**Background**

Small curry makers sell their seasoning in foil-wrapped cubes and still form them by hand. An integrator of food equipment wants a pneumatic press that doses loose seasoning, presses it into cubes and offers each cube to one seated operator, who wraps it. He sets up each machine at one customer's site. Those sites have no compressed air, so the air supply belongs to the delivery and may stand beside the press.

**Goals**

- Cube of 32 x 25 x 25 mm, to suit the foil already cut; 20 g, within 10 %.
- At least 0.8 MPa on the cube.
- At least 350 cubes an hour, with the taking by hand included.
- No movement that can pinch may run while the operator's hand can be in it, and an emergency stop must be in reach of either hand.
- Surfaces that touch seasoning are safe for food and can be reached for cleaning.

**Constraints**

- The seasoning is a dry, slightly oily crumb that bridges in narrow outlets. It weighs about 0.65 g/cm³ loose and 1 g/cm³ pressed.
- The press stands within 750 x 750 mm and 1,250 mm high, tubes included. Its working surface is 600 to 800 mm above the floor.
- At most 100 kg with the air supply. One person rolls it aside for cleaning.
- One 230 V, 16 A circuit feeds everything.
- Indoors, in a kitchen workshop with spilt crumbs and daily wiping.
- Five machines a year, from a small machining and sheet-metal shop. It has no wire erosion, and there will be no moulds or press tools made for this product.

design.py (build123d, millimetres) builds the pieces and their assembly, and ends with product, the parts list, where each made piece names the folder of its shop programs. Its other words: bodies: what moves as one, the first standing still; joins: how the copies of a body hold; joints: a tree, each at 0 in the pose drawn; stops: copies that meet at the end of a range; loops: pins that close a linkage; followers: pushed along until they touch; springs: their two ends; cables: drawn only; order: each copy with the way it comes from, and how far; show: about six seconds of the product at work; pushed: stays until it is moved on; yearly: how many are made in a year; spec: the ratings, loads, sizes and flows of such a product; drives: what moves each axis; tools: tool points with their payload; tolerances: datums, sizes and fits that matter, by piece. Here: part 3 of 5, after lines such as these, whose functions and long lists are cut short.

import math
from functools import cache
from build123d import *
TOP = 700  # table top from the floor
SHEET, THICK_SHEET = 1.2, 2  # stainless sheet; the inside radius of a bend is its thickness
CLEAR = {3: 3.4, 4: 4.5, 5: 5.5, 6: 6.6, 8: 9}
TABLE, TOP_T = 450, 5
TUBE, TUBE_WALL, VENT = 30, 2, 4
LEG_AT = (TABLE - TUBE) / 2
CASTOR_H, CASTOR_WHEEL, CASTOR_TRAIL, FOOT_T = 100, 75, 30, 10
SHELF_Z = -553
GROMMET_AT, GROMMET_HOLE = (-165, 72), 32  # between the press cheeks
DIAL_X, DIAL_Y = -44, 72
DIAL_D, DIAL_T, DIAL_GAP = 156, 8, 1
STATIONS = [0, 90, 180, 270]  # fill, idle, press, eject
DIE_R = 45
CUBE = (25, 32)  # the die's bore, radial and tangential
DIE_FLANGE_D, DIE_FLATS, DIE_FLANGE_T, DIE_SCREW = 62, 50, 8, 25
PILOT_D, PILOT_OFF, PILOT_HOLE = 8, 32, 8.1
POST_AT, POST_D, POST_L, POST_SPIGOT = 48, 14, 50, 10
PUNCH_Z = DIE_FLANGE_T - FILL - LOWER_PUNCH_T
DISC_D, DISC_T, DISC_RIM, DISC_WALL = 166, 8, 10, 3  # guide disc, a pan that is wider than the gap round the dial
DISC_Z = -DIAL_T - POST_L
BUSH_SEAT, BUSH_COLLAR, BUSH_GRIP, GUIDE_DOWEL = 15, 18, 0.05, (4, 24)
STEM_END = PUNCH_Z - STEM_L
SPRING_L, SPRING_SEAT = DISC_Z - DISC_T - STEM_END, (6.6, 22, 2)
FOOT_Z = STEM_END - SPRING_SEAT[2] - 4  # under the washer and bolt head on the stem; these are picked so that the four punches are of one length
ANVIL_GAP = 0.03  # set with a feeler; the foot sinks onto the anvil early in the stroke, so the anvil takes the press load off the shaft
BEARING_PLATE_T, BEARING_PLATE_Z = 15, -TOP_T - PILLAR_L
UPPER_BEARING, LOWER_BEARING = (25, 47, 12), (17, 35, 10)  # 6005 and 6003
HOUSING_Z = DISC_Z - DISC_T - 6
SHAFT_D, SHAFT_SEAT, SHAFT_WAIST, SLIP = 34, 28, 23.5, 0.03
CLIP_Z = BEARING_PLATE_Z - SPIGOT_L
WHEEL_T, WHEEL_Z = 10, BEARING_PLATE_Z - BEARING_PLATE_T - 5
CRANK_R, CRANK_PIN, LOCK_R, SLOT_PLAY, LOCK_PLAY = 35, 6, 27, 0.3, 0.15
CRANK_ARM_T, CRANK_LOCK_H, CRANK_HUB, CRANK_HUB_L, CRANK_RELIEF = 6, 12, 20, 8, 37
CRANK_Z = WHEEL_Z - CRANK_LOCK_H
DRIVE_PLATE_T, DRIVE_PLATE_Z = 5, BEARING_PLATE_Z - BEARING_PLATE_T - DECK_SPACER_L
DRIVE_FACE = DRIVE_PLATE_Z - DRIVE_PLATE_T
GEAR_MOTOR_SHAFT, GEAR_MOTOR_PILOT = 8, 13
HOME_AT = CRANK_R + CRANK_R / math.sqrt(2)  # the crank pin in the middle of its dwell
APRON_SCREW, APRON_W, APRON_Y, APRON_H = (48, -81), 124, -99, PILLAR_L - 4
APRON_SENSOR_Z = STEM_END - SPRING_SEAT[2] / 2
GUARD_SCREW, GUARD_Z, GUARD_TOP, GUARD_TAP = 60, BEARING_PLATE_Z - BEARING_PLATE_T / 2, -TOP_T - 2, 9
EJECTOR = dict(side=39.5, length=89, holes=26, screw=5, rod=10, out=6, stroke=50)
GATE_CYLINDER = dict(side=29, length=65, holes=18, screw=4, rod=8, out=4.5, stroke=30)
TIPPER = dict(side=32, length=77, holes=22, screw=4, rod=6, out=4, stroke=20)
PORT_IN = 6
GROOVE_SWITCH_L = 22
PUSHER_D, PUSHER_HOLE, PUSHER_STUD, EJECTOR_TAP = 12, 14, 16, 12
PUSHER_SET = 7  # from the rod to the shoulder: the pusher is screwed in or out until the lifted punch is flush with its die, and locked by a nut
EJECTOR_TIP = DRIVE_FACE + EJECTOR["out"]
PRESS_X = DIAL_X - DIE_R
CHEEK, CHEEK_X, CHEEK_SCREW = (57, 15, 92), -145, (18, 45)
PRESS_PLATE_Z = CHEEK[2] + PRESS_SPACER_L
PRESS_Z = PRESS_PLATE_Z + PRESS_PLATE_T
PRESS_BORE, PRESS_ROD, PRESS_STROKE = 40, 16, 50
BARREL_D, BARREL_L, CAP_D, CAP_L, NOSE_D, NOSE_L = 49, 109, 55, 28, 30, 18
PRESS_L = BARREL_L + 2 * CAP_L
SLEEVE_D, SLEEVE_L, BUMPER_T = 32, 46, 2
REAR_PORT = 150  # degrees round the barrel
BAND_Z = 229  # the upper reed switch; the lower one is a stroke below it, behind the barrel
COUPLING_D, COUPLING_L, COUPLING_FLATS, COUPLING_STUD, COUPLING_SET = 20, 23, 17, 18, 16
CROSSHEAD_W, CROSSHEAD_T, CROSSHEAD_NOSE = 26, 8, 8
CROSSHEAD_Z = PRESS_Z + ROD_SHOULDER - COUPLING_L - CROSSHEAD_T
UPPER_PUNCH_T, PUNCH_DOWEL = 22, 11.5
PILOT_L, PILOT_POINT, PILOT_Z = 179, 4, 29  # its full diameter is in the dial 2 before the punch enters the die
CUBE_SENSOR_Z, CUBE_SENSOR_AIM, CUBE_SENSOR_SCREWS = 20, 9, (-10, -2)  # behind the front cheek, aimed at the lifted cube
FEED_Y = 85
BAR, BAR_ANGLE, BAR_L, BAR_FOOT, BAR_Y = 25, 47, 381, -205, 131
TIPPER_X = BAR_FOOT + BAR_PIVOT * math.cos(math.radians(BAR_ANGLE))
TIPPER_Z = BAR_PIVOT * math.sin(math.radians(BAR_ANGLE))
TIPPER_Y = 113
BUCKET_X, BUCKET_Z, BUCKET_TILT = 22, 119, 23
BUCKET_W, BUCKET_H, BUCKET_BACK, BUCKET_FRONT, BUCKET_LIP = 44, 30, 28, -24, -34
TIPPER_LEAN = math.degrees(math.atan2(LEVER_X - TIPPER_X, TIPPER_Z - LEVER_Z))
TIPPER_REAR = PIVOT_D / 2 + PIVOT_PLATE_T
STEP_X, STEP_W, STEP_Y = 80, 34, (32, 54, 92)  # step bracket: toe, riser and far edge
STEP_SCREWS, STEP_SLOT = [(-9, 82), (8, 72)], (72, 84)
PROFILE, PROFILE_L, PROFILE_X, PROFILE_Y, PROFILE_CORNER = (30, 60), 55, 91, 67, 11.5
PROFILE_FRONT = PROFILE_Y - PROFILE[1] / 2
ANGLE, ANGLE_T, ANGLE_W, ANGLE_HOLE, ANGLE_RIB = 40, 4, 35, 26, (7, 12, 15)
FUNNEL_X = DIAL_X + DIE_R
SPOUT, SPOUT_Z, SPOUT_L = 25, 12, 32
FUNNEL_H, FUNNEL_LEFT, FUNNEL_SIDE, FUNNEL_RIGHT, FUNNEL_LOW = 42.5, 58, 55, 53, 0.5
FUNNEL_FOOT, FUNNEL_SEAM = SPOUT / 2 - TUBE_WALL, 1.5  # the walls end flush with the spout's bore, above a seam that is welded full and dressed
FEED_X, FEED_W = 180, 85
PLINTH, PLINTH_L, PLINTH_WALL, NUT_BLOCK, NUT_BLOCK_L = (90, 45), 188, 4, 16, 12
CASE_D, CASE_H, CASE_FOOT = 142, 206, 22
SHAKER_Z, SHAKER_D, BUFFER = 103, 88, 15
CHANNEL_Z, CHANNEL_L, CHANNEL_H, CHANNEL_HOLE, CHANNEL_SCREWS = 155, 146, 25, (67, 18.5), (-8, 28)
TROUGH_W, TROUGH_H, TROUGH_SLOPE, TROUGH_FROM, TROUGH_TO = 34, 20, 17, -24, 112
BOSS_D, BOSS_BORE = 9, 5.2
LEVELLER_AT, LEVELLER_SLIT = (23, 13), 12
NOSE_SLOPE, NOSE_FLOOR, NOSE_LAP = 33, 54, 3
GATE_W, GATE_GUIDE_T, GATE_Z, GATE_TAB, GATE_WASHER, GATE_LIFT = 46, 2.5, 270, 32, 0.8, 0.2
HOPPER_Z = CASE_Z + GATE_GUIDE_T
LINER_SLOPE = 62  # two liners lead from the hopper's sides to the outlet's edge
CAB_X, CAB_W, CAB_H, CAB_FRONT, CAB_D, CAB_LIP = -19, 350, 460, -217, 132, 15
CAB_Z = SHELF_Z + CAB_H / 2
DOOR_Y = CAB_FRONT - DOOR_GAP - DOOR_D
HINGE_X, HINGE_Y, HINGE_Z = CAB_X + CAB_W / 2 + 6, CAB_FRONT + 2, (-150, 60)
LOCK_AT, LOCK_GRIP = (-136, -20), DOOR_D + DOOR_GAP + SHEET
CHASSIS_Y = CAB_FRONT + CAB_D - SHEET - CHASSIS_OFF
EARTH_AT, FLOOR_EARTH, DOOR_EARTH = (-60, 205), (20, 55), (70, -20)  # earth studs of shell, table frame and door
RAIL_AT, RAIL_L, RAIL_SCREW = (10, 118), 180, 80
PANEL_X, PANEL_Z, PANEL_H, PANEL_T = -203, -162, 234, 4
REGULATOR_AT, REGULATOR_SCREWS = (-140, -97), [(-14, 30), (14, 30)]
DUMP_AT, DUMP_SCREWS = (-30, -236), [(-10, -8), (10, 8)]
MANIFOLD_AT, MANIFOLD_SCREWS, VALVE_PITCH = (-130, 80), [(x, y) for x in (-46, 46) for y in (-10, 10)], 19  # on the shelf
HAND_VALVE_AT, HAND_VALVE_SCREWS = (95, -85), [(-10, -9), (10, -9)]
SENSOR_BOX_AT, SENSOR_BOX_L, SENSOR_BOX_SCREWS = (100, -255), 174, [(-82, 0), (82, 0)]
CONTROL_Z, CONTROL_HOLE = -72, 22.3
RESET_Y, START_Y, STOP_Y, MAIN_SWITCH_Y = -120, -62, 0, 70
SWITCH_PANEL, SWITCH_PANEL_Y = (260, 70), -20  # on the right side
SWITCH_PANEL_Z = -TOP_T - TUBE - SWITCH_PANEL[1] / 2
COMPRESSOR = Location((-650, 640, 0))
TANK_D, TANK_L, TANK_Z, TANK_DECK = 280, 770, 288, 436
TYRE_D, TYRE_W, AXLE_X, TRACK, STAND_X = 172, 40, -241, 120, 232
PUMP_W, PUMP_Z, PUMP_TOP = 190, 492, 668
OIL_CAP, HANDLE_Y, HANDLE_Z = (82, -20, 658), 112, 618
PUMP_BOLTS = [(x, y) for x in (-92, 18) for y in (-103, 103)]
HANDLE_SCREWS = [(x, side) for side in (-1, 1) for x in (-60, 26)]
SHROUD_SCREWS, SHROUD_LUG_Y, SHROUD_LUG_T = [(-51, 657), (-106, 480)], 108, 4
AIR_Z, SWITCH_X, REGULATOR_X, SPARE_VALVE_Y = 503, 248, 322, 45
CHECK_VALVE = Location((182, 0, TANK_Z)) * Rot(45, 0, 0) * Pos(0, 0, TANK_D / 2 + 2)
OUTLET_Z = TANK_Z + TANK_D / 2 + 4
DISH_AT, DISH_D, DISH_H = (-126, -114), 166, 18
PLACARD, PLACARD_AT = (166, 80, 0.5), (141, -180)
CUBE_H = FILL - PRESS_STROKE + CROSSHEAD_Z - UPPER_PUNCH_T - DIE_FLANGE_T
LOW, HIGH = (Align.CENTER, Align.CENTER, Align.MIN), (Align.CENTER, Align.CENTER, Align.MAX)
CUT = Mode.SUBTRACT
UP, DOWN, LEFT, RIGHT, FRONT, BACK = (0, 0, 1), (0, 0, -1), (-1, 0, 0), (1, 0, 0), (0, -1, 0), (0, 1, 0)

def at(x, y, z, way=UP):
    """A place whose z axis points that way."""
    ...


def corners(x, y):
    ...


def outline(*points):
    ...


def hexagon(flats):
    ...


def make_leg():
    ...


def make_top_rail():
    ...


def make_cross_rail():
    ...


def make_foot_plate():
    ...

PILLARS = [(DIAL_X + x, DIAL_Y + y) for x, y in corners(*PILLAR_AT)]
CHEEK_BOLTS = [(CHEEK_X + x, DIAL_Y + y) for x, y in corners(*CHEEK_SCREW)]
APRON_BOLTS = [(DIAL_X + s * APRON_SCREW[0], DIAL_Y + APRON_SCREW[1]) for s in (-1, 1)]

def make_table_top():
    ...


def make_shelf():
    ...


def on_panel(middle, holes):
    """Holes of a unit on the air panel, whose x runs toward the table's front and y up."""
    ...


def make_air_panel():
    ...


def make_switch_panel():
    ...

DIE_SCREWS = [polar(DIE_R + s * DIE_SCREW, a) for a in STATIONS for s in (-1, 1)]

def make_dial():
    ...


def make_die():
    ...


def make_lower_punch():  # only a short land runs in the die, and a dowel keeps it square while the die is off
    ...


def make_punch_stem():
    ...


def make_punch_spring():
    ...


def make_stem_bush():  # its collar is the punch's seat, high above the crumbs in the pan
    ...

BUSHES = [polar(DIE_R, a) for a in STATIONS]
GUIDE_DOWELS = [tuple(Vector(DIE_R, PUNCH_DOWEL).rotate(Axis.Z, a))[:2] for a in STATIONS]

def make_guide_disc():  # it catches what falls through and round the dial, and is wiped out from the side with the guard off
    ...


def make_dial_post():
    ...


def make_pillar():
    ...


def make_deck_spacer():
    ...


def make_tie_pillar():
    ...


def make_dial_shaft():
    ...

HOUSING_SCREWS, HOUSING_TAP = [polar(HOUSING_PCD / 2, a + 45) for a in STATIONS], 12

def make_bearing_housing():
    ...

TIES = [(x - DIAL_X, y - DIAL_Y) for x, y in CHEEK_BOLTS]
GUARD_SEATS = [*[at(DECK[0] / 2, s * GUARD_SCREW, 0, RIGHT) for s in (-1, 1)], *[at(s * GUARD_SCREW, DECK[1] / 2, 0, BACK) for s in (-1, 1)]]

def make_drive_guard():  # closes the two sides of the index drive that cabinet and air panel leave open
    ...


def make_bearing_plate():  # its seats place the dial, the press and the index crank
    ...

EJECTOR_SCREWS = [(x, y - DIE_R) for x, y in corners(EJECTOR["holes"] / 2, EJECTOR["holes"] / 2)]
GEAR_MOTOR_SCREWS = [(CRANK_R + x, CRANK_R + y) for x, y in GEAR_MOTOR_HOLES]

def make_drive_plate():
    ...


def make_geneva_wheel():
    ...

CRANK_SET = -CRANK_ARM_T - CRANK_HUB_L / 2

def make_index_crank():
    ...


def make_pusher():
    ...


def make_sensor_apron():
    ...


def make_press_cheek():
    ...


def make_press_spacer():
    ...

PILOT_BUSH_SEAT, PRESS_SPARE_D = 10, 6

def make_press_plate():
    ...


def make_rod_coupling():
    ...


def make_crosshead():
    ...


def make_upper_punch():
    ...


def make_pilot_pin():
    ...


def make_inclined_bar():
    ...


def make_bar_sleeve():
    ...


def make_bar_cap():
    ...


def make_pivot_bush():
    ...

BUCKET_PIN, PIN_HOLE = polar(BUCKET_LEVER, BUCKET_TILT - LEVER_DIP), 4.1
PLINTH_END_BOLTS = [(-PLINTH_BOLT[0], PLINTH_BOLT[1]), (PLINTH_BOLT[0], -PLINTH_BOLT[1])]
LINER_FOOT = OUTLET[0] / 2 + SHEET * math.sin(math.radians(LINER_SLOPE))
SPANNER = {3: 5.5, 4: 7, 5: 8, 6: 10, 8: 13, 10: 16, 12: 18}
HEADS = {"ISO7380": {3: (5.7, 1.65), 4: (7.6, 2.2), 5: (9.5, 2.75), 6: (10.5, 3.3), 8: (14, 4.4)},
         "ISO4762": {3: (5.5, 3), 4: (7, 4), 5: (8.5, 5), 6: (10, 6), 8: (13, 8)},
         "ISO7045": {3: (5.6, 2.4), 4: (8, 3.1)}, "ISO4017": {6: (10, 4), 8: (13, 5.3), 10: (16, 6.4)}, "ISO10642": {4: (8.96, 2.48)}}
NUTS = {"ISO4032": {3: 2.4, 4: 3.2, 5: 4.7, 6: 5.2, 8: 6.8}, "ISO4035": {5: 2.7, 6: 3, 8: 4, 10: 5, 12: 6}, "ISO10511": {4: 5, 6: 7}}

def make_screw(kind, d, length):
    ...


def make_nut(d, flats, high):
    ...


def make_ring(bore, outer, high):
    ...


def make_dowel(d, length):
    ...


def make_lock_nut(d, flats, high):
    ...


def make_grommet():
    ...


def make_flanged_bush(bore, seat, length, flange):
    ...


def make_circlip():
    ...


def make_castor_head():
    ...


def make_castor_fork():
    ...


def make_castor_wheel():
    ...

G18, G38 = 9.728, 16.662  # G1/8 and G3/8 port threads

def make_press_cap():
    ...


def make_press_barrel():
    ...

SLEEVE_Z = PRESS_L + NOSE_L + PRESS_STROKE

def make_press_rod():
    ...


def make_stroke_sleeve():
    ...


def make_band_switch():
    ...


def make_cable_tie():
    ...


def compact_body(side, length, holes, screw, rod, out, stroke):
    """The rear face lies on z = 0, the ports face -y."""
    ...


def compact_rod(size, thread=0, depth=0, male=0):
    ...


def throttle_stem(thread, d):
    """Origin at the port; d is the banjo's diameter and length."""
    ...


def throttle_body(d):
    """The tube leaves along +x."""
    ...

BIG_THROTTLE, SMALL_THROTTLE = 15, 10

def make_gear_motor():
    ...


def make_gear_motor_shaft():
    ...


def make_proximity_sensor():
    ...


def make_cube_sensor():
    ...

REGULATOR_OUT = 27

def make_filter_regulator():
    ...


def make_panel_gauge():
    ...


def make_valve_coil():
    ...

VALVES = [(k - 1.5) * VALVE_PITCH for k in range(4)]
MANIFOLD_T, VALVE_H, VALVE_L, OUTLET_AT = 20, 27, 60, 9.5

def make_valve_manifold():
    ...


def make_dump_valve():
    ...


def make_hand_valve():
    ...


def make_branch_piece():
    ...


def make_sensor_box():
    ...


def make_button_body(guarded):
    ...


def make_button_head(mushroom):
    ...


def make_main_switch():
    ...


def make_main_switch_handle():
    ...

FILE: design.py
# ---------------------------------------------------------------- compressor

GAUGE_OUT, SWITCH_PORT = 42, Pos(SWITCH_X, 0, AIR_Z + 22)
LEVER_PORT, TAP_PORT = Pos(340, SPARE_VALVE_Y, AIR_Z + 10.5), Location((362, 0, AIR_Z), (60, 0, 0)) * Pos(0, 0, 10.5)


def make_tank():
    r, x = TANK_D / 2, TANK_L / 2
    with BuildPart() as tank:
        with BuildSketch(Plane.XZ):
            with Locations((0, TANK_Z)):
                Rectangle(TANK_L - 100, r, align=(Align.CENTER, Align.MIN))
            with Locations((50 - x, TANK_Z), (x - 50, TANK_Z)):
                Ellipse(50, r)
            with Locations((0, TANK_Z)):
                Rectangle(TANK_L + 2, TANK_D, align=(Align.CENTER, Align.MIN), mode=Mode.INTERSECT)
        revolve(axis=Axis((0, 0, TANK_Z), RIGHT))
        with Locations(at(55 - x, 0, TANK_Z, RIGHT), at(x - 55, 0, TANK_Z, RIGHT)):
            Cylinder(r + 1.5, 6)  # weld seams
        with Locations((-37, 0, TANK_DECK)):
            Box(160, PUMP_W + 36, 6, align=HIGH)
            with Locations((0, -60), (0, 60)):
                Box(160, 4, 30, align=HIGH)
        with Locations(*[(x, y, TANK_DECK) for x, y in PUMP_BOLTS]):
            Cylinder(4, 6, align=HIGH, mode=CUT)
        with Locations(CHECK_VALVE, (SWITCH_X, 0, OUTLET_Z)):
            Cylinder(15, 14, align=HIGH)
            Cylinder(G38 / 2, 12, align=HIGH, mode=CUT)
        for s in (-1, 1):
            extrude(Plane.XZ.offset(s * (TRACK - TYRE_W / 2 - 6)) * outline((AXLE_X - 50, 200), (AXLE_X - 20, 66), (AXLE_X + 20, 66), (AXLE_X + 50, 200)), 3, both=True)
            extrude(Plane.XZ.offset(s * 80) * outline((STAND_X - 38, 200), (STAND_X - 26, 20), (STAND_X + 26, 20), (STAND_X + 38, 200)), 20, both=True)
        with Locations(at(AXLE_X, 0, TYRE_D / 2, FRONT)):
            Cylinder(7, 2 * TRACK + TYRE_W + 8)
            Cylinder(11, 2 * TRACK - TYRE_W + 1.4)
        with Locations((STAND_X, -80, 20), (STAND_X, 80, 20)):
            Cylinder(4, 14, align=LOW, mode=CUT)
        with BuildLine() as grip:
            FilletPolyline((-345, -45, 385), (-398, -45, 440), (-398, 45, 440), (-345, 45, 385), radius=18)
        with BuildSketch(Plane(grip.line @ 0, z_dir=grip.line % 0)):
            Circle(5)
        sweep(path=grip.line)
    return tank.part


def make_tyre():
    with BuildPart() as tyre:
        Cylinder(TYRE_D / 2, TYRE_W)
        fillet(tyre.edges().filter_by(GeomType.CIRCLE), 9)
        Hole(TYRE_D / 2 - 13)
    return tyre.part


def make_tank_wheel():
    r = TYRE_D / 2 - 13
    with BuildPart() as wheel:
        Cylinder(r, TYRE_W - 2)
        with Locations((0, 0, 8)):
            Cylinder(r - 6, TYRE_W, align=LOW, mode=CUT)
        with BuildSketch(Plane.XY.offset(8)):
            for turn in (0, 60):
                RegularPolygon(r - 3, 3, rotation=turn)
            for turn in (0, 60):
                RegularPolygon(r - 11, 3, rotation=turn, mode=CUT)
            with PolarLocations(26, 6, 30):
                Rectangle(24, 4)
            Circle(22)
        extrude(amount=9)
        Hole(7.1)
    return wheel.part


def make_tank_foot():
    with BuildPart() as foot:
        Cone(20, 24, 20, align=LOW)
        Cylinder(4, 32, align=LOW)
    return foot.part


def handle_seats(out=0):
    return [at(x, side * (HANDLE_Y - 10 + out), HANDLE_Z, (0, side, 0)) for x, side in HANDLE_SCREWS]


def shroud_seats(out=0):
    return [at(x, side * (SHROUD_LUG_Y + out), z, (0, side, 0)) for side in (-1, 1) for x, z in SHROUD_SCREWS]


def make_crankcase():
    y = PUMP_W / 2
    with BuildPart() as case:
        with BuildSketch(Plane.XZ) as side:
            add(outline((-76, PUMP_Z), (76, PUMP_Z), (104, 575), (104, 635), (66, PUMP_TOP - 14), (58, PUMP_TOP), (-76, PUMP_TOP)))
            fillet(side.vertices(), 8)
        extrude(amount=y, both=True)
        with BuildSketch(Plane.YZ) as end:
            add(outline((-y, PUMP_Z), (y, PUMP_Z), (y, 615), (60, PUMP_TOP), (-60, PUMP_TOP), (-y, 615)))
            fillet(end.vertices(), 12)
        extrude(amount=150, both=True, mode=Mode.INTERSECT)
        with Locations((44, 0, PUMP_Z + 2)):
            Box(10, PUMP_W + 12, 140, align=LOW)  # flange of the crank cover
        with Locations((-12, 0, 570), (-12, 0, PUMP_Z + 12)):
            Box(120, PUMP_W + 8, 5)
        for x in (-58, -34, -10, 14):
            extrude(Plane.YZ.offset(x) * outline((-y, 615), (y, 615), (y - 4, 640), (64, PUMP_TOP - 2), (-64, PUMP_TOP - 2), (4 - y, 640)), 2, both=True)
        for x, side in PUMP_BOLTS:
            with Locations((x, math.copysign(y - 10, side), TANK_DECK)):
                Box(36, 56, 10, align=LOW)
                Box(36, 12, 70, align=LOW)
            with Locations((x, side, TANK_DECK)):
                Cylinder(CLEAR[8] / 2, 10, align=LOW, mode=CUT)
        with Locations(OIL_CAP):
            Cylinder(16, 30, align=HIGH)
            Cylinder(G38 / 2, 12, align=HIGH, mode=CUT)
        with Locations(*handle_seats()):
            Cylinder(8, 22, align=HIGH)
            Cylinder(4, 18, align=HIGH, mode=CUT)
        with Locations(*shroud_seats()):
            Cylinder(6, SHROUD_LUG_Y - 60, align=HIGH)
            Cylinder(2.5, 10, align=HIGH, mode=CUT)
        with Locations(at(-76, 0, 580, LEFT)):
            Cylinder(78, 215, align=LOW)  # the motor, under the shroud
        with Locations((-92, 0, PUMP_Z)):
            Box(36, PUMP_W - 10, 40, align=LOW)
        with Locations(at(104, -20, 595, RIGHT)):
            Cylinder(21, 22, align=LOW)  # oil sight
        with Locations(at(4, -y, PUMP_Z + 2, FRONT)):
            Cylinder(10, 22)  # drain plug
        with Locations(*[at(44, s * (y + 6), z, RIGHT) for s in (-1, 1) for z in (552, 590)]):
            Cylinder(7, 22)
    return case.part


BARREL_X, PUMP_HEAD_Z = -2, 728


def make_pump_barrel():
    with BuildPart() as barrel:
        with Locations((BARREL_X, 0, PUMP_TOP)):
            Cylinder(36, PUMP_HEAD_Z - PUMP_TOP, align=LOW)
        for k, z in enumerate(range(PUMP_TOP, PUMP_HEAD_Z, 18)):
            with BuildSketch(Plane.XY.offset(z)):
                with Locations((BARREL_X + k, 0)):
                    RectangleRounded(92 + 4 * k, 104 + 6 * k, 28)
            extrude(amount=4)
    return barrel.part


def make_pump_head():
    with BuildPart() as head:
        with BuildSketch(Plane.XY.offset(PUMP_HEAD_Z)):
            with Locations((BARREL_X + 8, 0)):
                RectangleRounded(116, 128, 30)
        extrude(amount=12)
        with Locations((BARREL_X, 0, PUMP_HEAD_Z)):
            Box(80, 100, 36, align=LOW)
        for y in range(-54, 55, 18):
            reach = 66 - abs(y) // 3
            extrude(Plane.XZ.offset(y) * outline((-46, PUMP_HEAD_Z + 12), (reach, PUMP_HEAD_Z + 12), (reach - 12, 782), (reach - 26, 790), (-46, 790)), 2, both=True)
    return head.part


SHROUD_ROWS = [(-336, 82, 66, 548, 655), (-324, 104, 82, 520, 674), (-282, 116, 88, 500, 696), (-190, 118, 92, 492, 722)]  # x, half widths low and high, bottom, top


def shroud_section(x, wide, narrow, low, high):
    with BuildSketch(Plane.YZ.offset(x)) as section:
        add(outline((-wide, low), (wide, low), (wide, high - 55), (narrow, high), (-narrow, high), (-wide, high - 55)))
        fillet(section.vertices(), 20)
    return section.sketch


def make_shroud():
    with BuildPart() as shroud:
        loft([shroud_section(*row) for row in SHROUD_ROWS])
        with BuildSketch(Plane.XZ) as side:
            add(outline((-191, 492), (-112, 492), (-112, 540), (-78, 540), (-78, 672), (-52, 672), (-52, 794), (-30, 794), (-30, 808), (-92, 808), (-191, 706)))
            fillet(side.vertices().filter_by(lambda v: v.Y > 800 and v.X < -90), 25)
        with BuildSketch(Plane.YZ) as end:
            add(outline((-118, 492), (118, 492), (118, 667), (84, 808), (-84, 808), (-118, 667)))
            fillet(end.vertices(), 20)
        add(extrude(side.sketch, 120, both=True, mode=Mode.PRIVATE) & extrude(end.sketch, 200, both=True, mode=Mode.PRIVATE))
        with BuildSketch(Plane.XY.offset(690)):
            with Locations((-215, 0)):
                RectangleRounded(140, 110, 40)
        with BuildSketch(Plane.XY.offset(728)):
            with Locations((-200, 0)):
                RectangleRounded(130, 84, 34)
        loft([shroud.pending_faces[-2], shroud.pending_faces[-1]])
        for s in (-1, 1):
            with BuildSketch(Plane.XZ.offset(s * (SHROUD_LUG_Y + SHROUD_LUG_T / 2)), mode=Mode.PRIVATE) as lugs:
                for screw_at, root in zip(SHROUD_SCREWS, ((-90, 672), (-126, 512))):
                    SlotCenterPoint(tuple((Vector(screw_at) + Vector(root)) / 2), screw_at, 20)
                with Locations(*SHROUD_SCREWS):
                    Circle(CLEAR[5] / 2, mode=CUT)
            extrude(lugs.sketch, SHROUD_LUG_T / 2, both=True)
            extrude(Plane.XZ.offset(s * 119) * outline((-270, 642), (-96, 650), (-84, 560), (-270, 560)), 4, both=True, mode=CUT)  # sunk side panel
        with Locations(*[(-195, s * 119, z) for s in (-1, 1) for z in (518, 534, 550)]):
            Box(160, 10, 6, mode=CUT)  # cooling slots
        with Locations(*[(-336, 0, z) for z in range(570, 640, 14)]):
            Box(12, 110, 6, mode=CUT)
        with Locations(at(-60, 0, 580, LEFT)):
            Cylinder(78, 232, align=LOW, mode=CUT)
    return shroud.part


def make_shroud_pad():
    with BuildPart() as pad:
        with Locations((-30, 0, 790)):
            Box(16, 132, 14, align=(Align.MIN, Align.CENTER, Align.MIN))
        fillet(pad.edges().filter_by(Axis.X) + pad.edges().filter_by(Axis.Z).group_by(Axis.X)[-1] + pad.edges().filter_by(Axis.Y).group_by(Axis.X)[-1], 4)
    return pad.part


def make_compressor_handle():
    with BuildPart() as handle:
        with BuildLine() as path:
            side = [(-76, HANDLE_Y, HANDLE_Z), (76, HANDLE_Y, HANDLE_Z), (262, 52, 826)]
            FilletPolyline(*[(x, -y, z) for x, y, z in side], *side[::-1], radius=45)
        with BuildSketch(Plane(path.line @ 0, z_dir=path.line % 0)):
            Circle(10)
        sweep(path=path.line)
        with Locations(*handle_seats()):
            Cylinder(7, 20, align=LOW)
            Cylinder(CLEAR[8] / 2, 20, align=LOW, mode=CUT)
    return handle.part


def make_oil_cap():
    with BuildPart() as cap:
        Cylinder(15, 14, align=LOW)
        Cylinder(G38 / 2, 10, align=HIGH)
        Box(28, 6, 30, align=LOW)
    return cap.part


def make_air_outlet():
    with BuildPart() as outlet:
        with Locations((SWITCH_X, 0, OUTLET_Z)):
            Cylinder(11, AIR_Z - OUTLET_Z + 14, align=LOW)
            Cylinder(G38 / 2, 10, align=HIGH)
        with Locations(at(172, 0, AIR_Z, RIGHT)):
            Cylinder(8, 240, align=LOW)
        for x, length in ((188, 22), (280, 16), (352, 20), (380, 24)):
            extrude(Plane.YZ.offset(x) * Pos(0, AIR_Z) * hexagon(21), length)
        with Locations(at(288, 0, AIR_Z, BACK)):  # a second outlet, shut
            Cylinder(6, SPARE_VALVE_Y, align=LOW)
        with Locations(at(280, SPARE_VALVE_Y, AIR_Z, RIGHT)):
            Cylinder(8, 50, align=LOW)
        extrude(Plane.YZ.offset(326) * Pos(SPARE_VALVE_Y, AIR_Z) * hexagon(21), 28)
        with Locations(at(172, 0, AIR_Z, LEFT)):
            Cylinder(2.5, 8, align=LOW)
        with Locations(at(167, 0, AIR_Z - 8, RIGHT)):
            Torus(8, 1)  # the safety valve's ring
        with Locations(at(SWITCH_X, -GAUGE_OUT, AIR_Z, FRONT)):
            Cylinder(7, GAUGE_OUT, align=HIGH)
            Cylinder(G18 / 2, 9, align=HIGH, mode=CUT)
        with Locations(SWITCH_PORT):
            Cylinder(G18 / 2, 8, align=HIGH)
        with Locations(LEVER_PORT, TAP_PORT):
            Cylinder(3, 6, align=HIGH, mode=CUT)
    return outlet.part


def make_pressure_switch():
    with BuildPart() as switch:
        with Locations((SWITCH_X, 0, AIR_Z + 14)):
            Box(60, 84, 72, align=LOW)
        fillet(switch.edges().filter_by(lambda e: e.center().Z > AIR_Z + 20), 5)
        with Locations(SWITCH_PORT):
            Cylinder(G18 / 2, 8, align=HIGH, mode=CUT)
    return switch.part


def make_tank_regulator():
    with BuildPart() as regulator:
        with Locations((REGULATOR_X, 0, AIR_Z - 20)):
            Cylinder(22, 46, align=LOW)
            Cylinder(15, 60, align=LOW)
        with BuildSketch(Plane.XY.offset(AIR_Z + 34)):
            with Locations((REGULATOR_X, 0)):
                RegularPolygon(18, 12)
        extrude(amount=38)
        with Locations(at(REGULATOR_X, -GAUGE_OUT, AIR_Z, FRONT)):
            Cylinder(7, GAUGE_OUT, align=HIGH)
            Cylinder(G18 / 2, 9, align=HIGH, mode=CUT)
        with Locations(at(REGULATOR_X, 0, AIR_Z, RIGHT)):
            Hole(8)
    return regulator.part


def gauge_case(d):
    with BuildPart() as case:
        Cylinder(d / 2, 26, align=LOW)
        fillet(case.edges().filter_by(GeomType.CIRCLE), 2)
        with Locations((0, 0, 26)):
            Cylinder(d / 2 - 3, 4, align=HIGH, mode=CUT)
        Cylinder(G18 / 2, 8, align=HIGH)
    return case.part


def gauge_dial(d):
    with BuildPart() as dial:
        with Locations((0, 0, 22)):
            Cylinder(d / 2 - 3, 2, align=LOW)
        with Locations((0, 0, 24)):
            with PolarLocations(d / 2 - 7, 11, -45, 270, endpoint=True):
                Box(5, 0.8, 1, mode=CUT)
            Box(d / 2 - 6, 1.5, 2, rotation=(0, 0, 130), align=(Align.MIN, Align.CENTER, Align.CENTER))
    return dial.part


def valve_handle(length, offset):
    with BuildPart() as handle:
        Cylinder(3, 6, align=HIGH)
        Cylinder(5, 6, align=LOW)
        with Locations((offset, 0, 6)):
            Box(length, 11, 4, align=LOW)
        fillet(handle.edges().filter_by(Axis.Z).filter_by(lambda e: e.center().Z > 6), 4)
    return handle.part


def make_check_valve():
    with BuildPart() as valve:
        Cylinder(23, 26, align=LOW)
        Cylinder(G38 / 2, 10, align=HIGH)
        extrude(Plane.XY.offset(26) * hexagon(28), 10)
        extrude(Plane.YZ.offset(-52) * Pos(0, 15) * hexagon(22), 20)
        with Locations(at(0, 0, 15, LEFT), at(0, 0, 15, BACK)):
            Cylinder(7, 42, align=LOW)
        extrude(Plane.YZ.offset(-7) * Pos(42, 15) * hexagon(14), 38)
    return valve.part


# ---------------------------------------------------------------- what lies on the table

def make_dish():
    r = DISH_D / 2
    with BuildPart() as dish:
        with BuildSketch(Plane.XZ):
            with BuildLine():
                Polyline((54, 4), (0, 4), (0, 0), (54, 0))
                ThreePointArc((54, 0), (70, 5), (r, DISH_H - 3))
                Line((r, DISH_H - 3), (r - 2, DISH_H))
                ThreePointArc((r - 2, DISH_H), (68, 8.5), (54, 4))
            make_face()
        revolve(axis=Axis.Z)
    return dish.part


def make_seasoning():
    with BuildPart() as heap:
        with BuildSketch(Plane.XZ):
            with BuildLine():
                Polyline((0, 26), (0, 0), (54, 0), (56, 5))
                ThreePointArc((56, 5), (28, 20), (0, 26))
            make_face()
        revolve(axis=Axis.Z)
    return heap.part


def make_placard():
    with BuildPart() as placard:
        Box(*PLACARD, align=LOW)
    return placard.part


def make_cube():
    with BuildPart() as cube:
        Box(*CUBE, CUBE_H, align=LOW)
        fillet(cube.edges(), 1.5)
    return cube.part


# ---------------------------------------------------------------- fasteners by their use; all are A2 stainless
# Threads that turn, stroke or shake and have no lock nut or lock washer are set with food-grade thread locker

SCREWS = {
    "Regulator screw": ("ISO4762", 4, 6), "Dump valve screw": ("ISO4762", 4, 22), "Manifold screw": ("ISO4762", 4, 30),
    "Hand valve screw": ("ISO4762", 4, 22), "Sensor box screw": ("ISO4762", 4, 22), "Guard screw": ("ISO7380", 4, 8),
    "Die screw": ("ISO10642", 4, 16), "Dial screw": ("ISO7380", 5, 16), "Disc screw": ("ISO7380", 5, 16), "Stem foot": ("ISO4017", 6, 12),
    "Housing screw": ("ISO7380", 5, 25), "Wheel screw": ("ISO7380", 5, 12), "Crank set screw": ("ISO4026", 4, 6), "Anvil bolt": ("ISO4017", 10, 20),
    "Gear motor screw": ("ISO7380", 4, 10), "Ejector screw": ("ISO7380", 5, 12), "Pillar screw": ("ISO7380", 8, 20), "Deck screw": ("ISO4762", 8, 70),
    "Apron screw": ("ISO7380", 6, 16), "Cheek screw": ("ISO4762", 8, 200), "Press plate screw": ("ISO7380", 8, 45), "Cube sensor screw": ("ISO4762", 3, 6),
    "Coupling set screw": ("ISO4026", 4, 5), "Pilot set screw": ("ISO4026", 4, 5), "Pivot screw": ("ISO4762", 6, 70), "Tipper screw": ("ISO4762", 4, 10),
    "Fork screw": ("ISO7380", 5, 10), "Step screw": ("ISO4762", 5, 12), "Post screw": ("ISO4762", 6, 16), "Angle screw": ("ISO4762", 5, 10),
    "Slot screw": ("ISO4762", 6, 14), "Holder screw": ("ISO4762", 5, 8), "Plinth screw": ("ISO4762", 6, 16), "Plinth end bolt": ("ISO4017", 8, 12),
    "Case screw": ("ISO7045", 4, 8), "Buffer screw": ("ISO4762", 4, 8), "Channel screw": ("ISO7380", 5, 10), "Trough bolt": ("ISO4762", 5, 50),
    "Leveller screw": ("ISO7045", 4, 8), "Gate cylinder screw": ("ISO7380", 4, 8), "Gate screw": ("ISO7380", 4, 8), "Hopper screw": ("ISO7380", 4, 10),
    "Cabinet screw": ("ISO7380", 6, 12), "Chassis screw": ("ISO7380", 6, 25), "Earth screw": ("ISO7380", 6, 16), "Supply screw": ("ISO7045", 3, 5),
    "Lock screw": ("ISO7380", 5, 8), "Pump bolt": ("ISO4017", 8, 16), "Handle screw": ("ISO7380", 8, 35), "Shroud screw": ("ISO7380", 5, 12),
    "Board screw": ("ISO7045", 3, 6), "Rail screw": ("ISO7045", 4, 8)}
SCREW_NUTS = {
    "Anvil nut": ("ISO4035", 10), "Apron nut": ("ISO4032", 6), "Sleeve lock nut": ("ISO4035", 12), "Eye lock nut": ("ISO4035", 5), "Bucket nut": ("ISO10511", 4),
    "Fork nut": ("ISO4032", 5), "Funnel nut": ("ISO4032", 8), "Leveller nut": ("ISO10511", 4), "Cabinet nut": ("ISO4032", 6), "Chassis nut": ("ISO4032", 6),
    "Earth nut": ("ISO4032", 6), "Hopper nut": ("ISO4032", 4), "Pivot nut": ("ISO10511", 6), "Manifold nut": ("ISO10511", 4), "Standoff nut": ("ISO4032", 3),
    "Rail nut": ("ISO4032", 4), "Pusher nut": ("ISO4035", 6)}


def screw(name):
    return make_screw(*SCREWS[name])


def nut(name):
    kind, d = SCREW_NUTS[name]
    return (make_lock_nut if kind == "ISO10511" else make_nut)(d, SPANNER[d], NUTS[kind][d])


def copies(piece, places):
    return [place * piece for place in places]


def grid(place, points, z=0, way=UP):
    return [place * at(x, y, z, way) for x, y in points]


# ---------------------------------------------------------------- places

TABLE_TOP = Pos(0, 0, TOP)
LEGS = [Pos(x, y, CASTOR_H) * Rot(0, 0, 180 * (x < 0)) for x, y in corners(LEG_AT, LEG_AT)]
CASTORS = [Pos(x, y, CASTOR_H) * Rot(0, 0, math.degrees(math.atan2(y, x))) for x, y in corners(LEG_AT, LEG_AT)]
RAIL_Z, LOW_RAIL_Z = -TOP_T - TUBE / 2, SHELF_Z - THICK_SHEET - TUBE / 2
LOW_RAILS = [TABLE_TOP * Rot(0, 0, a) * Pos(0, LEG_AT, LOW_RAIL_Z) for a in STATIONS]
SIDE_RAILS = [TABLE_TOP * Rot(0, 0, a) * Pos(0, LEG_AT, RAIL_Z) for a in (90, 270)]
PANEL = TABLE_TOP * Location(Plane((PANEL_X + PANEL_T, 0, PANEL_Z), x_dir=FRONT, z_dir=LEFT))
MANIFOLD = TABLE_TOP * Pos(*MANIFOLD_AT, SHELF_Z) * Rot(0, 0, -90)
REGULATOR, DUMP, HAND_VALVE = [PANEL * Pos(*on_panel(middle, [(0, 0)])[0], PANEL_T) for middle in (REGULATOR_AT, DUMP_AT, HAND_VALVE_AT)]
SENSOR_BOX = PANEL * at(*on_panel(SENSOR_BOX_AT, [(0, 0)])[0], 0, DOWN)
COILS = [*grid(MANIFOLD, [(x, VALVE_L / 2) for x in VALVES], MANIFOLD_T), DUMP * at(-13, 22, 9, RIGHT)]
SWITCH_PANEL_AT = TABLE_TOP * Location(Plane((-PANEL_X - PANEL_T, SWITCH_PANEL_Y, SWITCH_PANEL_Z), x_dir=BACK, z_dir=RIGHT))
LEFT_START, LEFT_STOP = [TABLE_TOP * at(PANEL_X, y, CONTROL_Z, LEFT) for y in (START_Y, STOP_Y)]
RIGHT_START, RESET, RIGHT_STOP = [TABLE_TOP * at(-PANEL_X, y, CONTROL_Z, RIGHT) for y in (START_Y, RESET_Y, STOP_Y)]
BUTTONS, STOPS = [LEFT_START, RIGHT_START, RESET], [LEFT_STOP, RIGHT_STOP]
MAIN_SWITCH = SWITCH_PANEL_AT * Pos(MAIN_SWITCH_Y - SWITCH_PANEL_Y, CONTROL_Z - SWITCH_PANEL_Z)
BRANCH = TABLE_TOP * Pos(-266, -160, -230) * Rot(90, 0, 0)  # it hangs on its three tubes

DIAL = TABLE_TOP * Pos(DIAL_X, DIAL_Y)
DIES = [DIAL * Rot(0, 0, a) * Pos(DIE_R, 0) for a in STATIONS]
UPPER_BEARING_AT, LOWER_BEARING_AT = [DIAL * Pos(0, 0, z) for z in (HOUSING_Z - UPPER_BEARING[2], CLIP_Z)]
DECK_WASHER = (8.4, 16, 1.6)
CHEEK_SEATS, DECK_SEATS = grid(DIAL, TIES, BEARING_PLATE_Z - BEARING_PLATE_T, DOWN), grid(TABLE_TOP, PILLARS, DRIVE_FACE, DOWN)
GEAR_MOTOR = DIAL * Pos(CRANK_R, CRANK_R, DRIVE_FACE)
CRANK = DIAL * Pos(CRANK_R, CRANK_R, CRANK_Z) * Rot(0, 0, 45)
EJECTOR_AT = DIAL * Pos(0, -DIE_R, DRIVE_FACE - EJECTOR["length"]) * Rot(0, 0, -90)
SENSOR_GAP = 1
SENSOR_REACH = DIE_R + SPRING_SEAT[1] / 2 + SENSOR_GAP  # to the rim of the spring seat
CRANK_SENSOR, PUNCH_SENSOR = DIAL * Pos(HOME_AT, HOME_AT, CRANK_Z - CRANK_ARM_T - SENSOR_GAP), DIAL * at(0, -SENSOR_REACH, APRON_SENSOR_Z, BACK)
SENSOR_NUTS = [DIAL * at(HOME_AT, HOME_AT, DRIVE_PLATE_Z), DIAL * at(HOME_AT, HOME_AT, DRIVE_FACE, DOWN),
               DIAL * at(0, APRON_Y + THICK_SHEET, APRON_SENSOR_Z, BACK), DIAL * at(0, APRON_Y, APRON_SENSOR_Z, FRONT)]

PRESS = TABLE_TOP * Pos(PRESS_X, DIAL_Y)
FRONT_CAP, REAR_CAP = PRESS * Pos(0, 0, PRESS_Z) * Rot(0, 0, 180), PRESS * Pos(0, 0, PRESS_Z + PRESS_L) * Rot(0, 0, REAR_PORT) * Rot(180, 0, 0)
CROSSHEAD = PRESS * Pos(0, 0, CROSSHEAD_Z)
BAND_SWITCHES = [PRESS * Pos(0, 0, BAND_Z - down) * Rot(0, 0, turn) for down, turn in ((0, 205), (PRESS_STROKE, 90))]
CUBE_SENSOR = TABLE_TOP * Pos(CHEEK_X, DIAL_Y - CHEEK_SCREW[1] + CHEEK[1] / 2, CUBE_SENSOR_Z)

INCLINE = TABLE_TOP * Pos(BAR_FOOT, BAR_Y + BAR / 2) * Rot(0, -BAR_ANGLE, 0)
PIVOT = TABLE_TOP * at(TIPPER_X, BAR_Y, TIPPER_Z, FRONT)
SWING = TABLE_TOP * Pos(TIPPER_X, TIPPER_Y, TIPPER_Z) * Rot(0, 180 - TIPPER_LEAN, 0)
TIPPER_AT = SWING * Pos(0, 0, TIPPER_REAR) * Rot(0, 0, 90)
BUCKET = TABLE_TOP * Pos(BUCKET_X, FEED_Y, BUCKET_Z) * Rot(0, BUCKET_TILT, 0)
BUCKET_PINS = [BUCKET * at(0, -BUCKET_W / 2, 0, FRONT), BUCKET * at(0, BUCKET_W / 2, 0, BACK), BUCKET * at(BUCKET_PIN[0], BUCKET_W / 2, BUCKET_PIN[1], BACK)]
STEP_BOLTS = [(STEP_X + x, y) for x, y in STEP_SCREWS]
SLOT_BOLT = TABLE_TOP * at(PROFILE_X, PROFILE_FRONT, ANGLE_HOLE, FRONT)
FUNNEL = TABLE_TOP * Pos(FUNNEL_X, DIAL_Y)


def funnel_side(turn, reach):
    return FUNNEL * Rot(0, 0, turn) * Pos(0, FUNNEL_FOOT, SPOUT_Z + SPOUT_L + FUNNEL_SEAM) * Rot(math.degrees(math.atan2(FUNNEL_H, reach - FUNNEL_FOOT)), 0, 0)


FEEDER = TABLE_TOP * Pos(FEED_X, FEED_Y)

PLINTH_ENDS = [FEEDER * at(0, y, PLINTH[1] / 2, FRONT) for y in (-PLINTH_L / 2, PLINTH_L / 2 + THICK_SHEET)]
PLINTH_CORNERS = [FEEDER * at(x, s * PLINTH_L / 2, PLINTH[1] / 2 + z, way) for s, way in ((-1, FRONT), (1, BACK)) for x, z in PLINTH_END_BOLTS]
SHAKER = FEEDER * Pos(0, 0, SHAKER_Z)
TROUGH_PIVOT = FEEDER * Pos(-CHANNEL_HOLE[0], 0, CHANNEL_Z + CHANNEL_HOLE[1])
TROUGH = TROUGH_PIVOT * Rot(0, -TROUGH_SLOPE, 0) * Pos(0, 0, BOSS_D / 2)
LEVELLER = TROUGH * Pos(LEVELLER_AT[0], 0, LEVELLER_AT[1])
NOSE = TROUGH * Pos(TROUGH_FROM + NOSE_LAP, 0) * Rot(0, TROUGH_SLOPE - NOSE_SLOPE, 0) * Pos(-NOSE_FLOOR, 0, -SHEET)
GATE_AT = FEEDER * at(0, CASE_D / 2 + GATE_CYLINDER["length"], GATE_Z, FRONT) * Rot(0, 0, 180)
HOPPER = FEEDER * Pos(0, 0, HOPPER_Z)
LINERS = [HOPPER * Rot(0, 0, turn) * Pos(LINER_FOOT, 0) * Rot(0, -LINER_SLOPE, 0) for turn in (0, 180)]


def ports(place, size):
    return [place * at(0, -size["side"] / 2, z, FRONT) for z in (PORT_IN, size["length"] - PORT_IN)]


def groove_switches(place, size, turns):
    """A switch over the piston's magnet at each end of the stroke, or as near as two lie in one groove."""
    middle, apart = (size["length"] - GROOVE_SWITCH_L) / 2, max(size["stroke"], GROOVE_SWITCH_L + 1)
    return [place * Rot(0, 0, turn) * Pos(size["side"] / 2, 0, middle + s * apart / 2) for turn, s in zip(turns, (-1, 1))]


BIG_THROTTLES = [cap * at(CAP_D / 2 - 2, 0, 11, RIGHT) * Rot(0, 0, turn) for cap, turn in ((FRONT_CAP, 200), (REAR_CAP, 180))]
TIPPER_THROTTLES = [port * Rot(0, 0, turn) for port, turn in zip(ports(TIPPER_AT, TIPPER), (75, 90))]
GATE_THROTTLES = [port * Rot(0, 0, turn) for port, turn in zip(ports(GATE_AT, GATE_CYLINDER), (0, 0))]
EJECTOR_THROTTLES = [port * Rot(0, 0, turn) for port, turn in zip(ports(EJECTOR_AT, EJECTOR), (270, 210))]
SMALL_THROTTLES = [*TIPPER_THROTTLES, *GATE_THROTTLES, *EJECTOR_THROTTLES]
GROOVE_SWITCHES = [*groove_switches(TIPPER_AT, TIPPER, (90, 90)), *groove_switches(GATE_AT, GATE_CYLINDER, (90, 90)), *groove_switches(EJECTOR_AT, EJECTOR, (0, 0))]

CABINET = TABLE_TOP * Pos(CAB_X, CAB_FRONT, CAB_Z)
CAB_FLOOR = CABINET * Pos(0, 0, -CAB_H / 2)
DOOR, CAB_BACK, CHASSIS_AT = [TABLE_TOP * at(CAB_X, y, CAB_Z, FRONT) for y in (DOOR_Y, CAB_FRONT + CAB_D, CHASSIS_Y)]  # z points to the front
HINGES = [TABLE_TOP * Pos(HINGE_X, HINGE_Y, CAB_Z + z) for z in HINGE_Z]
LOCK = DOOR * Pos(*LOCK_AT)
EARTH_STUDS = [CAB_BACK * Pos(*EARTH_AT, SHEET), CAB_FLOOR * Pos(*FLOOR_EARTH, SHEET), DOOR * at(*DOOR_EARTH, -SHEET, DOWN)]  # on bare metal; z points into the cabinet
EARTH_GRIPS = [SHEET, SHEET + THICK_SHEET, SHEET]
CHASSIS_FACE = CHASSIS_AT * Pos(0, 0, THICK_SHEET)
DIN_RAIL = CHASSIS_FACE * Pos(*RAIL_AT)
BREAKER, RELAY, TERMINALS = (18, 85, 73, 2), (22.5, 99, 100, 4), (50, 48, 47, 8)  # width, height, depth, poles
BREAKER_AT, RELAY_AT, TWO_HAND_AT, TERMINALS_AT = [DIN_RAIL * Pos(x, 0) for x in (62, 35, 8, -35)]

TANK_WHEELS = [COMPRESSOR * at(AXLE_X, s * TRACK, TYRE_D / 2, way) for s, way in ((-1, FRONT), (1, BACK))]
TANK_GAUGE, LINE_GAUGE = [COMPRESSOR * at(x, -GAUGE_OUT, AIR_Z, FRONT) for x in (SWITCH_X, REGULATOR_X)]
PLUGS = [Pos(-1290, 518, 18.5) * Rot(0, 0, 170), Pos(-100, 900, 18.5) * Rot(0, 0, 10)]

if __name__ == "__main__":
    assembly = Compound(children=[
        *copies(make_leg(), [leg * Pos(0, 0, FOOT_T) for leg in LEGS]),  # Leg
        *copies(make_top_rail(), grid(TABLE_TOP, [(0, -LEG_AT), (0, LEG_AT)], RAIL_Z)),  # Top rail
        *copies(make_cross_rail(), LOW_RAILS + SIDE_RAILS),  # Cross rail
        *copies(make_foot_plate(), LEGS),  # Foot plate
        *copies(make_castor_head(), CASTORS),  # Castor head
        *copies(make_castor_fork(), CASTORS),  # Castor fork
        *copies(make_castor_wheel(), CASTORS),  # Castor wheel
        TABLE_TOP * Pos(0, 0, -TOP_T) * make_table_top(),  # Table top-1
        TABLE_TOP * Pos(0, 0, SHELF_Z - THICK_SHEET) * make_shelf(),  # Shelf-1
        TABLE_TOP * Pos(*GROMMET_AT) * make_grommet(),  # Grommet-1
        PANEL * make_air_panel(),  # Air panel-1
        REGULATOR * make_filter_regulator(),  # Filter regulator-1
        REGULATOR * Pos(0, 0, REGULATOR_OUT + 20) * make_panel_gauge(),  # Line gauge-1
        *copies(screw("Regulator screw"), grid(REGULATOR, REGULATOR_SCREWS, 2)),  # Regulator screw
        DUMP * make_dump_valve(),  # Dump valve-1
        *copies(screw("Dump valve screw"), grid(DUMP, DUMP_SCREWS, 18)),  # Dump valve screw
        COILS[-1] * make_valve_coil(),  # Dump valve coil-1
        MANIFOLD * make_valve_manifold(),  # Valve manifold-1
        *copies(make_valve_coil(), COILS[:-1]),  # Valve coil
        *copies(screw("Manifold screw"), grid(MANIFOLD, MANIFOLD_SCREWS, MANIFOLD_T)),  # Manifold screw
        *copies(nut("Manifold nut"), grid(MANIFOLD, MANIFOLD_SCREWS, -THICK_SHEET, DOWN)),  # Manifold nut
        HAND_VALVE * make_hand_valve(),  # Shut-off valve-1
        *copies(screw("Hand valve screw"), grid(HAND_VALVE, HAND_VALVE_SCREWS, 18)),  # Hand valve screw
        SENSOR_BOX * make_sensor_box(),  # Sensor box-1
        *copies(screw("Sensor box screw"), grid(SENSOR_BOX, SENSOR_BOX_SCREWS, 18)),  # Sensor box screw
        BRANCH * make_branch_piece(),  # Branch piece-1
        SWITCH_PANEL_AT * make_switch_panel(),  # Switch panel-1
        *copies(make_button_body(True), BUTTONS),  # Push button
        *copies(make_button_head(False), BUTTONS),  # Push button cap
        *copies(make_button_body(False), STOPS),  # Emergency stop
        *copies(make_button_head(True), STOPS),  # Emergency stop head
        *copies(make_nut(22, 27, 4), [button * at(0, 0, -PANEL_T, DOWN) for button in BUTTONS + STOPS]),  # Button nut
        MAIN_SWITCH * make_main_switch(),  # Main switch-1
        MAIN_SWITCH * Pos(0, 0, PANEL_T) * make_main_switch_handle(),  # Main switch handle-1

        DIAL * Pos(0, 0, -DIAL_T) * make_dial(),  # Dial-1
        *copies(make_die(), DIES),  # Die
        *copies(screw("Die screw"), grid(DIAL, DIE_SCREWS, DIE_FLANGE_T)),  # Die screw
        *copies(make_dial_post(), grid(DIAL, corners(POST_AT, POST_AT), DISC_Z)),  # Dial post
        *copies(screw("Dial screw"), grid(DIAL, corners(POST_AT, POST_AT))),  # Dial screw
        *copies(screw("Disc screw"), grid(DIAL, corners(POST_AT, POST_AT), DISC_Z - DISC_T, DOWN)),  # Disc screw
        DIAL * Pos(0, 0, DISC_Z) * make_guide_disc(),  # Guide disc-1
        *copies(make_stem_bush(), grid(DIAL, BUSHES, DISC_Z)),  # Stem bush
        *copies(make_dowel(*GUIDE_DOWEL), grid(DIAL, GUIDE_DOWELS, DISC_Z - DISC_T)),  # Guide dowel
        *copies(make_lower_punch(), [die * Pos(0, 0, PUNCH_Z) for die in DIES]),  # Lower punch
        *copies(make_punch_stem(), [die * Pos(0, 0, PUNCH_Z) for die in DIES]),  # Punch stem
        *copies(make_punch_spring(), [die * Pos(0, 0, STEM_END) for die in DIES]),  # Punch spring
        *copies(make_ring(*SPRING_SEAT), [die * at(0, 0, STEM_END, DOWN) for die in DIES]),  # Spring seat
        *copies(screw("Stem foot"), [die * at(0, 0, STEM_END - SPRING_SEAT[2], DOWN) for die in DIES]),  # Stem foot
        DIAL * make_dial_shaft(),  # Dial shaft-1
        UPPER_BEARING_AT * make_ring(UPPER_BEARING[0], 32, UPPER_BEARING[2]),  # Upper bearing inner ring-1
        UPPER_BEARING_AT * make_ring(32.4, *UPPER_BEARING[1:]),  # Upper bearing outer ring-1
        LOWER_BEARING_AT * make_ring(LOWER_BEARING[0], 22.8, LOWER_BEARING[2]),  # Bearing inner ring-1
        LOWER_BEARING_AT * make_ring(23.2, *LOWER_BEARING[1:]),  # Bearing outer ring-1
        DIAL * Pos(0, 0, CLIP_Z - 1.05) * make_circlip(),  # Circlip-1
        DIAL * Pos(0, 0, BEARING_PLATE_Z) * make_bearing_housing(),  # Bearing housing-1
        DIAL * Pos(0, 0, BEARING_PLATE_Z - BEARING_PLATE_T) * make_bearing_plate(),  # Bearing plate-1
        *copies(screw("Housing screw"), grid(DIAL, HOUSING_SCREWS, BEARING_PLATE_Z - BEARING_PLATE_T, DOWN)),  # Housing screw
        DIAL * Pos(-DIE_R, 0, FOOT_Z - ANVIL_GAP - HEADS["ISO4017"][10][1]) * screw("Anvil bolt"),  # Anvil bolt-1
        DIAL * Pos(-DIE_R, 0, BEARING_PLATE_Z) * nut("Anvil nut"),  # Anvil nut-1
        DIAL * Pos(0, 0, WHEEL_Z - WHEEL_T) * make_geneva_wheel(),  # Geneva wheel-1
        DIAL * at(0, 0, WHEEL_Z - WHEEL_T, DOWN) * make_ring(5.3, 15, 1.2),  # Wheel washer-1
        DIAL * at(0, 0, WHEEL_Z - WHEEL_T - 1.2, DOWN) * screw("Wheel screw"),  # Wheel screw-1
        CRANK * make_index_crank(),  # Index crank-1
        CRANK * Pos(CRANK_R, 0, -CRANK_ARM_T) * make_dowel(CRANK_PIN, CRANK_ARM_T + CRANK_LOCK_H),  # Crank pin-1
        CRANK * at(GEAR_MOTOR_SHAFT / 2 + 5, 0, CRANK_SET, RIGHT) * screw("Crank set screw"),  # Crank set screw-1
        GEAR_MOTOR * make_gear_motor(),  # Gear motor-1
        GEAR_MOTOR * Rot(0, 0, 45) * make_gear_motor_shaft(),  # Gear motor shaft-1
        *copies(screw("Gear motor screw"), grid(DIAL, GEAR_MOTOR_SCREWS, DRIVE_PLATE_Z)),  # Gear motor screw
        DIAL * Pos(0, 0, DRIVE_FACE) * make_drive_plate(),  # Drive plate-1
        EJECTOR_AT * compact_body(**EJECTOR),  # Ejector cylinder-1
        EJECTOR_AT * compact_rod(EJECTOR, 6, EJECTOR_TAP),  # Ejector rod-1
        *copies(screw("Ejector screw"), grid(DIAL, EJECTOR_SCREWS, DRIVE_PLATE_Z)),  # Ejector screw
        DIAL * at(0, -DIE_R, EJECTOR_TIP + PUSHER_SET, DOWN) * make_pusher(),  # Pusher-1
        DIAL * Pos(0, -DIE_R, EJECTOR_TIP) * nut("Pusher nut"),  # Pusher nut-1
        *copies(make_pillar(), grid(TABLE_TOP, PILLARS, BEARING_PLATE_Z)),  # Pillar
        *copies(screw("Pillar screw"), grid(TABLE_TOP, PILLARS)),  # Pillar screw
        *copies(make_deck_spacer(), grid(TABLE_TOP, PILLARS, DRIVE_PLATE_Z)),  # Deck spacer
        *copies(make_ring(*DECK_WASHER), DECK_SEATS + CHEEK_SEATS),  # Deck washer
        *copies(screw("Deck screw"), [seat * Pos(0, 0, DECK_WASHER[2]) for seat in DECK_SEATS]),  # Deck screw
        *copies(make_tie_pillar(), grid(DIAL, TIES, BEARING_PLATE_Z)),  # Tie pillar
        DIAL * Pos(0, 0, -TOP_T) * make_sensor_apron(),  # Sensor apron-1
        *copies(screw("Apron screw"), grid(TABLE_TOP, APRON_BOLTS)),  # Apron screw
        *copies(nut("Apron nut"), grid(TABLE_TOP, APRON_BOLTS, -TOP_T - THICK_SHEET, DOWN)),  # Apron nut
        *copies(make_proximity_sensor(), [CRANK_SENSOR, PUNCH_SENSOR]),  # Proximity sensor
        *copies(make_nut(8, SPANNER[8], 4), SENSOR_NUTS),  # Sensor nut
        DIAL * make_drive_guard(),  # Drive guard-1
        *copies(screw("Guard screw"), [DIAL * Pos(0, 0, GUARD_Z) * seat * Pos(0, 0, SHEET) for seat in GUARD_SEATS]),  # Guard screw

        *copies(make_press_cheek(), grid(TABLE_TOP, [(CHEEK_X, DIAL_Y + s * CHEEK_SCREW[1]) for s in (-1, 1)])),  # Press cheek
        *copies(screw("Cheek screw"), [seat * Pos(0, 0, DECK_WASHER[2]) for seat in CHEEK_SEATS]),  # Cheek screw
        CUBE_SENSOR * make_cube_sensor(),  # Cube sensor-1
        *copies(screw("Cube sensor screw"), [CUBE_SENSOR * at(x, 2, 0, BACK) for x in CUBE_SENSOR_SCREWS]),  # Cube sensor screw
        *copies(make_press_spacer(), grid(TABLE_TOP, CHEEK_BOLTS, CHEEK[2])),  # Press spacer
        PRESS * Pos(0, 0, PRESS_PLATE_Z) * make_press_plate(),  # Press plate-1
        *copies(screw("Press plate screw"), grid(TABLE_TOP, CHEEK_BOLTS, PRESS_Z)),  # Press plate screw
        PRESS * at(0, -PILOT_OFF, PRESS_PLATE_Z, DOWN) * make_flanged_bush(PILOT_D, PILOT_BUSH_SEAT, 5.5, 15),  # Pilot bush-1
        FRONT_CAP * make_press_cap(),  # Press front cap-1
        PRESS * Pos(0, 0, PRESS_Z + CAP_L) * make_press_barrel(),  # Press barrel-1
        REAR_CAP * make_press_cap(),  # Press rear cap-1
        PRESS * Pos(0, 0, PRESS_Z) * make_press_rod(),  # Press rod-1
        PRESS * Pos(0, 0, PRESS_Z + SLEEVE_Z) * make_stroke_sleeve(),  # Stroke sleeve-1
        PRESS * Pos(0, 0, PRESS_Z + SLEEVE_Z) * make_ring(PRESS_ROD + 1, SLEEVE_D - 2, BUMPER_T),  # Sleeve bumper-1
        PRESS * Pos(0, 0, PRESS_Z + SLEEVE_Z + SLEEVE_L) * nut("Sleeve lock nut"),  # Sleeve lock nut-1
        PRESS * at(0, 0, PRESS_PLATE_Z, DOWN) * make_nut(NOSE_D, 41, 10),  # Nose nut-1
        PRESS * Pos(0, 0, PRESS_Z + PRESS_L) * Rot(0, 0, 20) * make_nut(NOSE_D, 41, 10),  # Nose nut-2
        *copies(make_ring(BARREL_D, BARREL_D + 1, 4), BAND_SWITCHES),  # Switch band
        *copies(make_band_switch(), BAND_SWITCHES),  # Band switch
        PRESS * Pos(0, 0, 216) * Rot(0, 0, -65) * make_cable_tie(),  # Cable tie-1
        *copies(throttle_stem(G18, BIG_THROTTLE), BIG_THROTTLES),  # Press throttle stem
        *copies(throttle_body(BIG_THROTTLE), BIG_THROTTLES),  # Press throttle body
        CROSSHEAD * Pos(0, 0, CROSSHEAD_T) * make_rod_coupling(),  # Rod coupling-1
        CROSSHEAD * at(0, -11, CROSSHEAD_T + COUPLING_SET, FRONT) * screw("Coupling set screw"),  # Coupling set screw-1
        CROSSHEAD * make_crosshead(),  # Crosshead-1
        CROSSHEAD * make_upper_punch(),  # Upper punch-1
        CROSSHEAD * Pos(0, PUNCH_DOWEL, -5) * make_dowel(3, 10),  # Punch dowel-1
        PRESS * Pos(0, -PILOT_OFF, PILOT_Z) * make_pilot_pin(),  # Pilot pin-1
        CROSSHEAD * at(0, -PILOT_OFF - (PILOT_D - SLIP) / 2 - 5, CROSSHEAD_T / 2, FRONT) * screw("Pilot set screw"),  # Pilot set screw-1

        INCLINE * make_inclined_bar(),  # Inclined bar-1
        INCLINE * at(BAR_L, 0, 0, RIGHT) * make_bar_cap(),  # Bar cap-1
        PIVOT * Pos(0, 0, -BAR) * make_bar_sleeve(),  # Bar sleeve-1
        PIVOT * make_pivot_bush(),  # Pivot bush-1
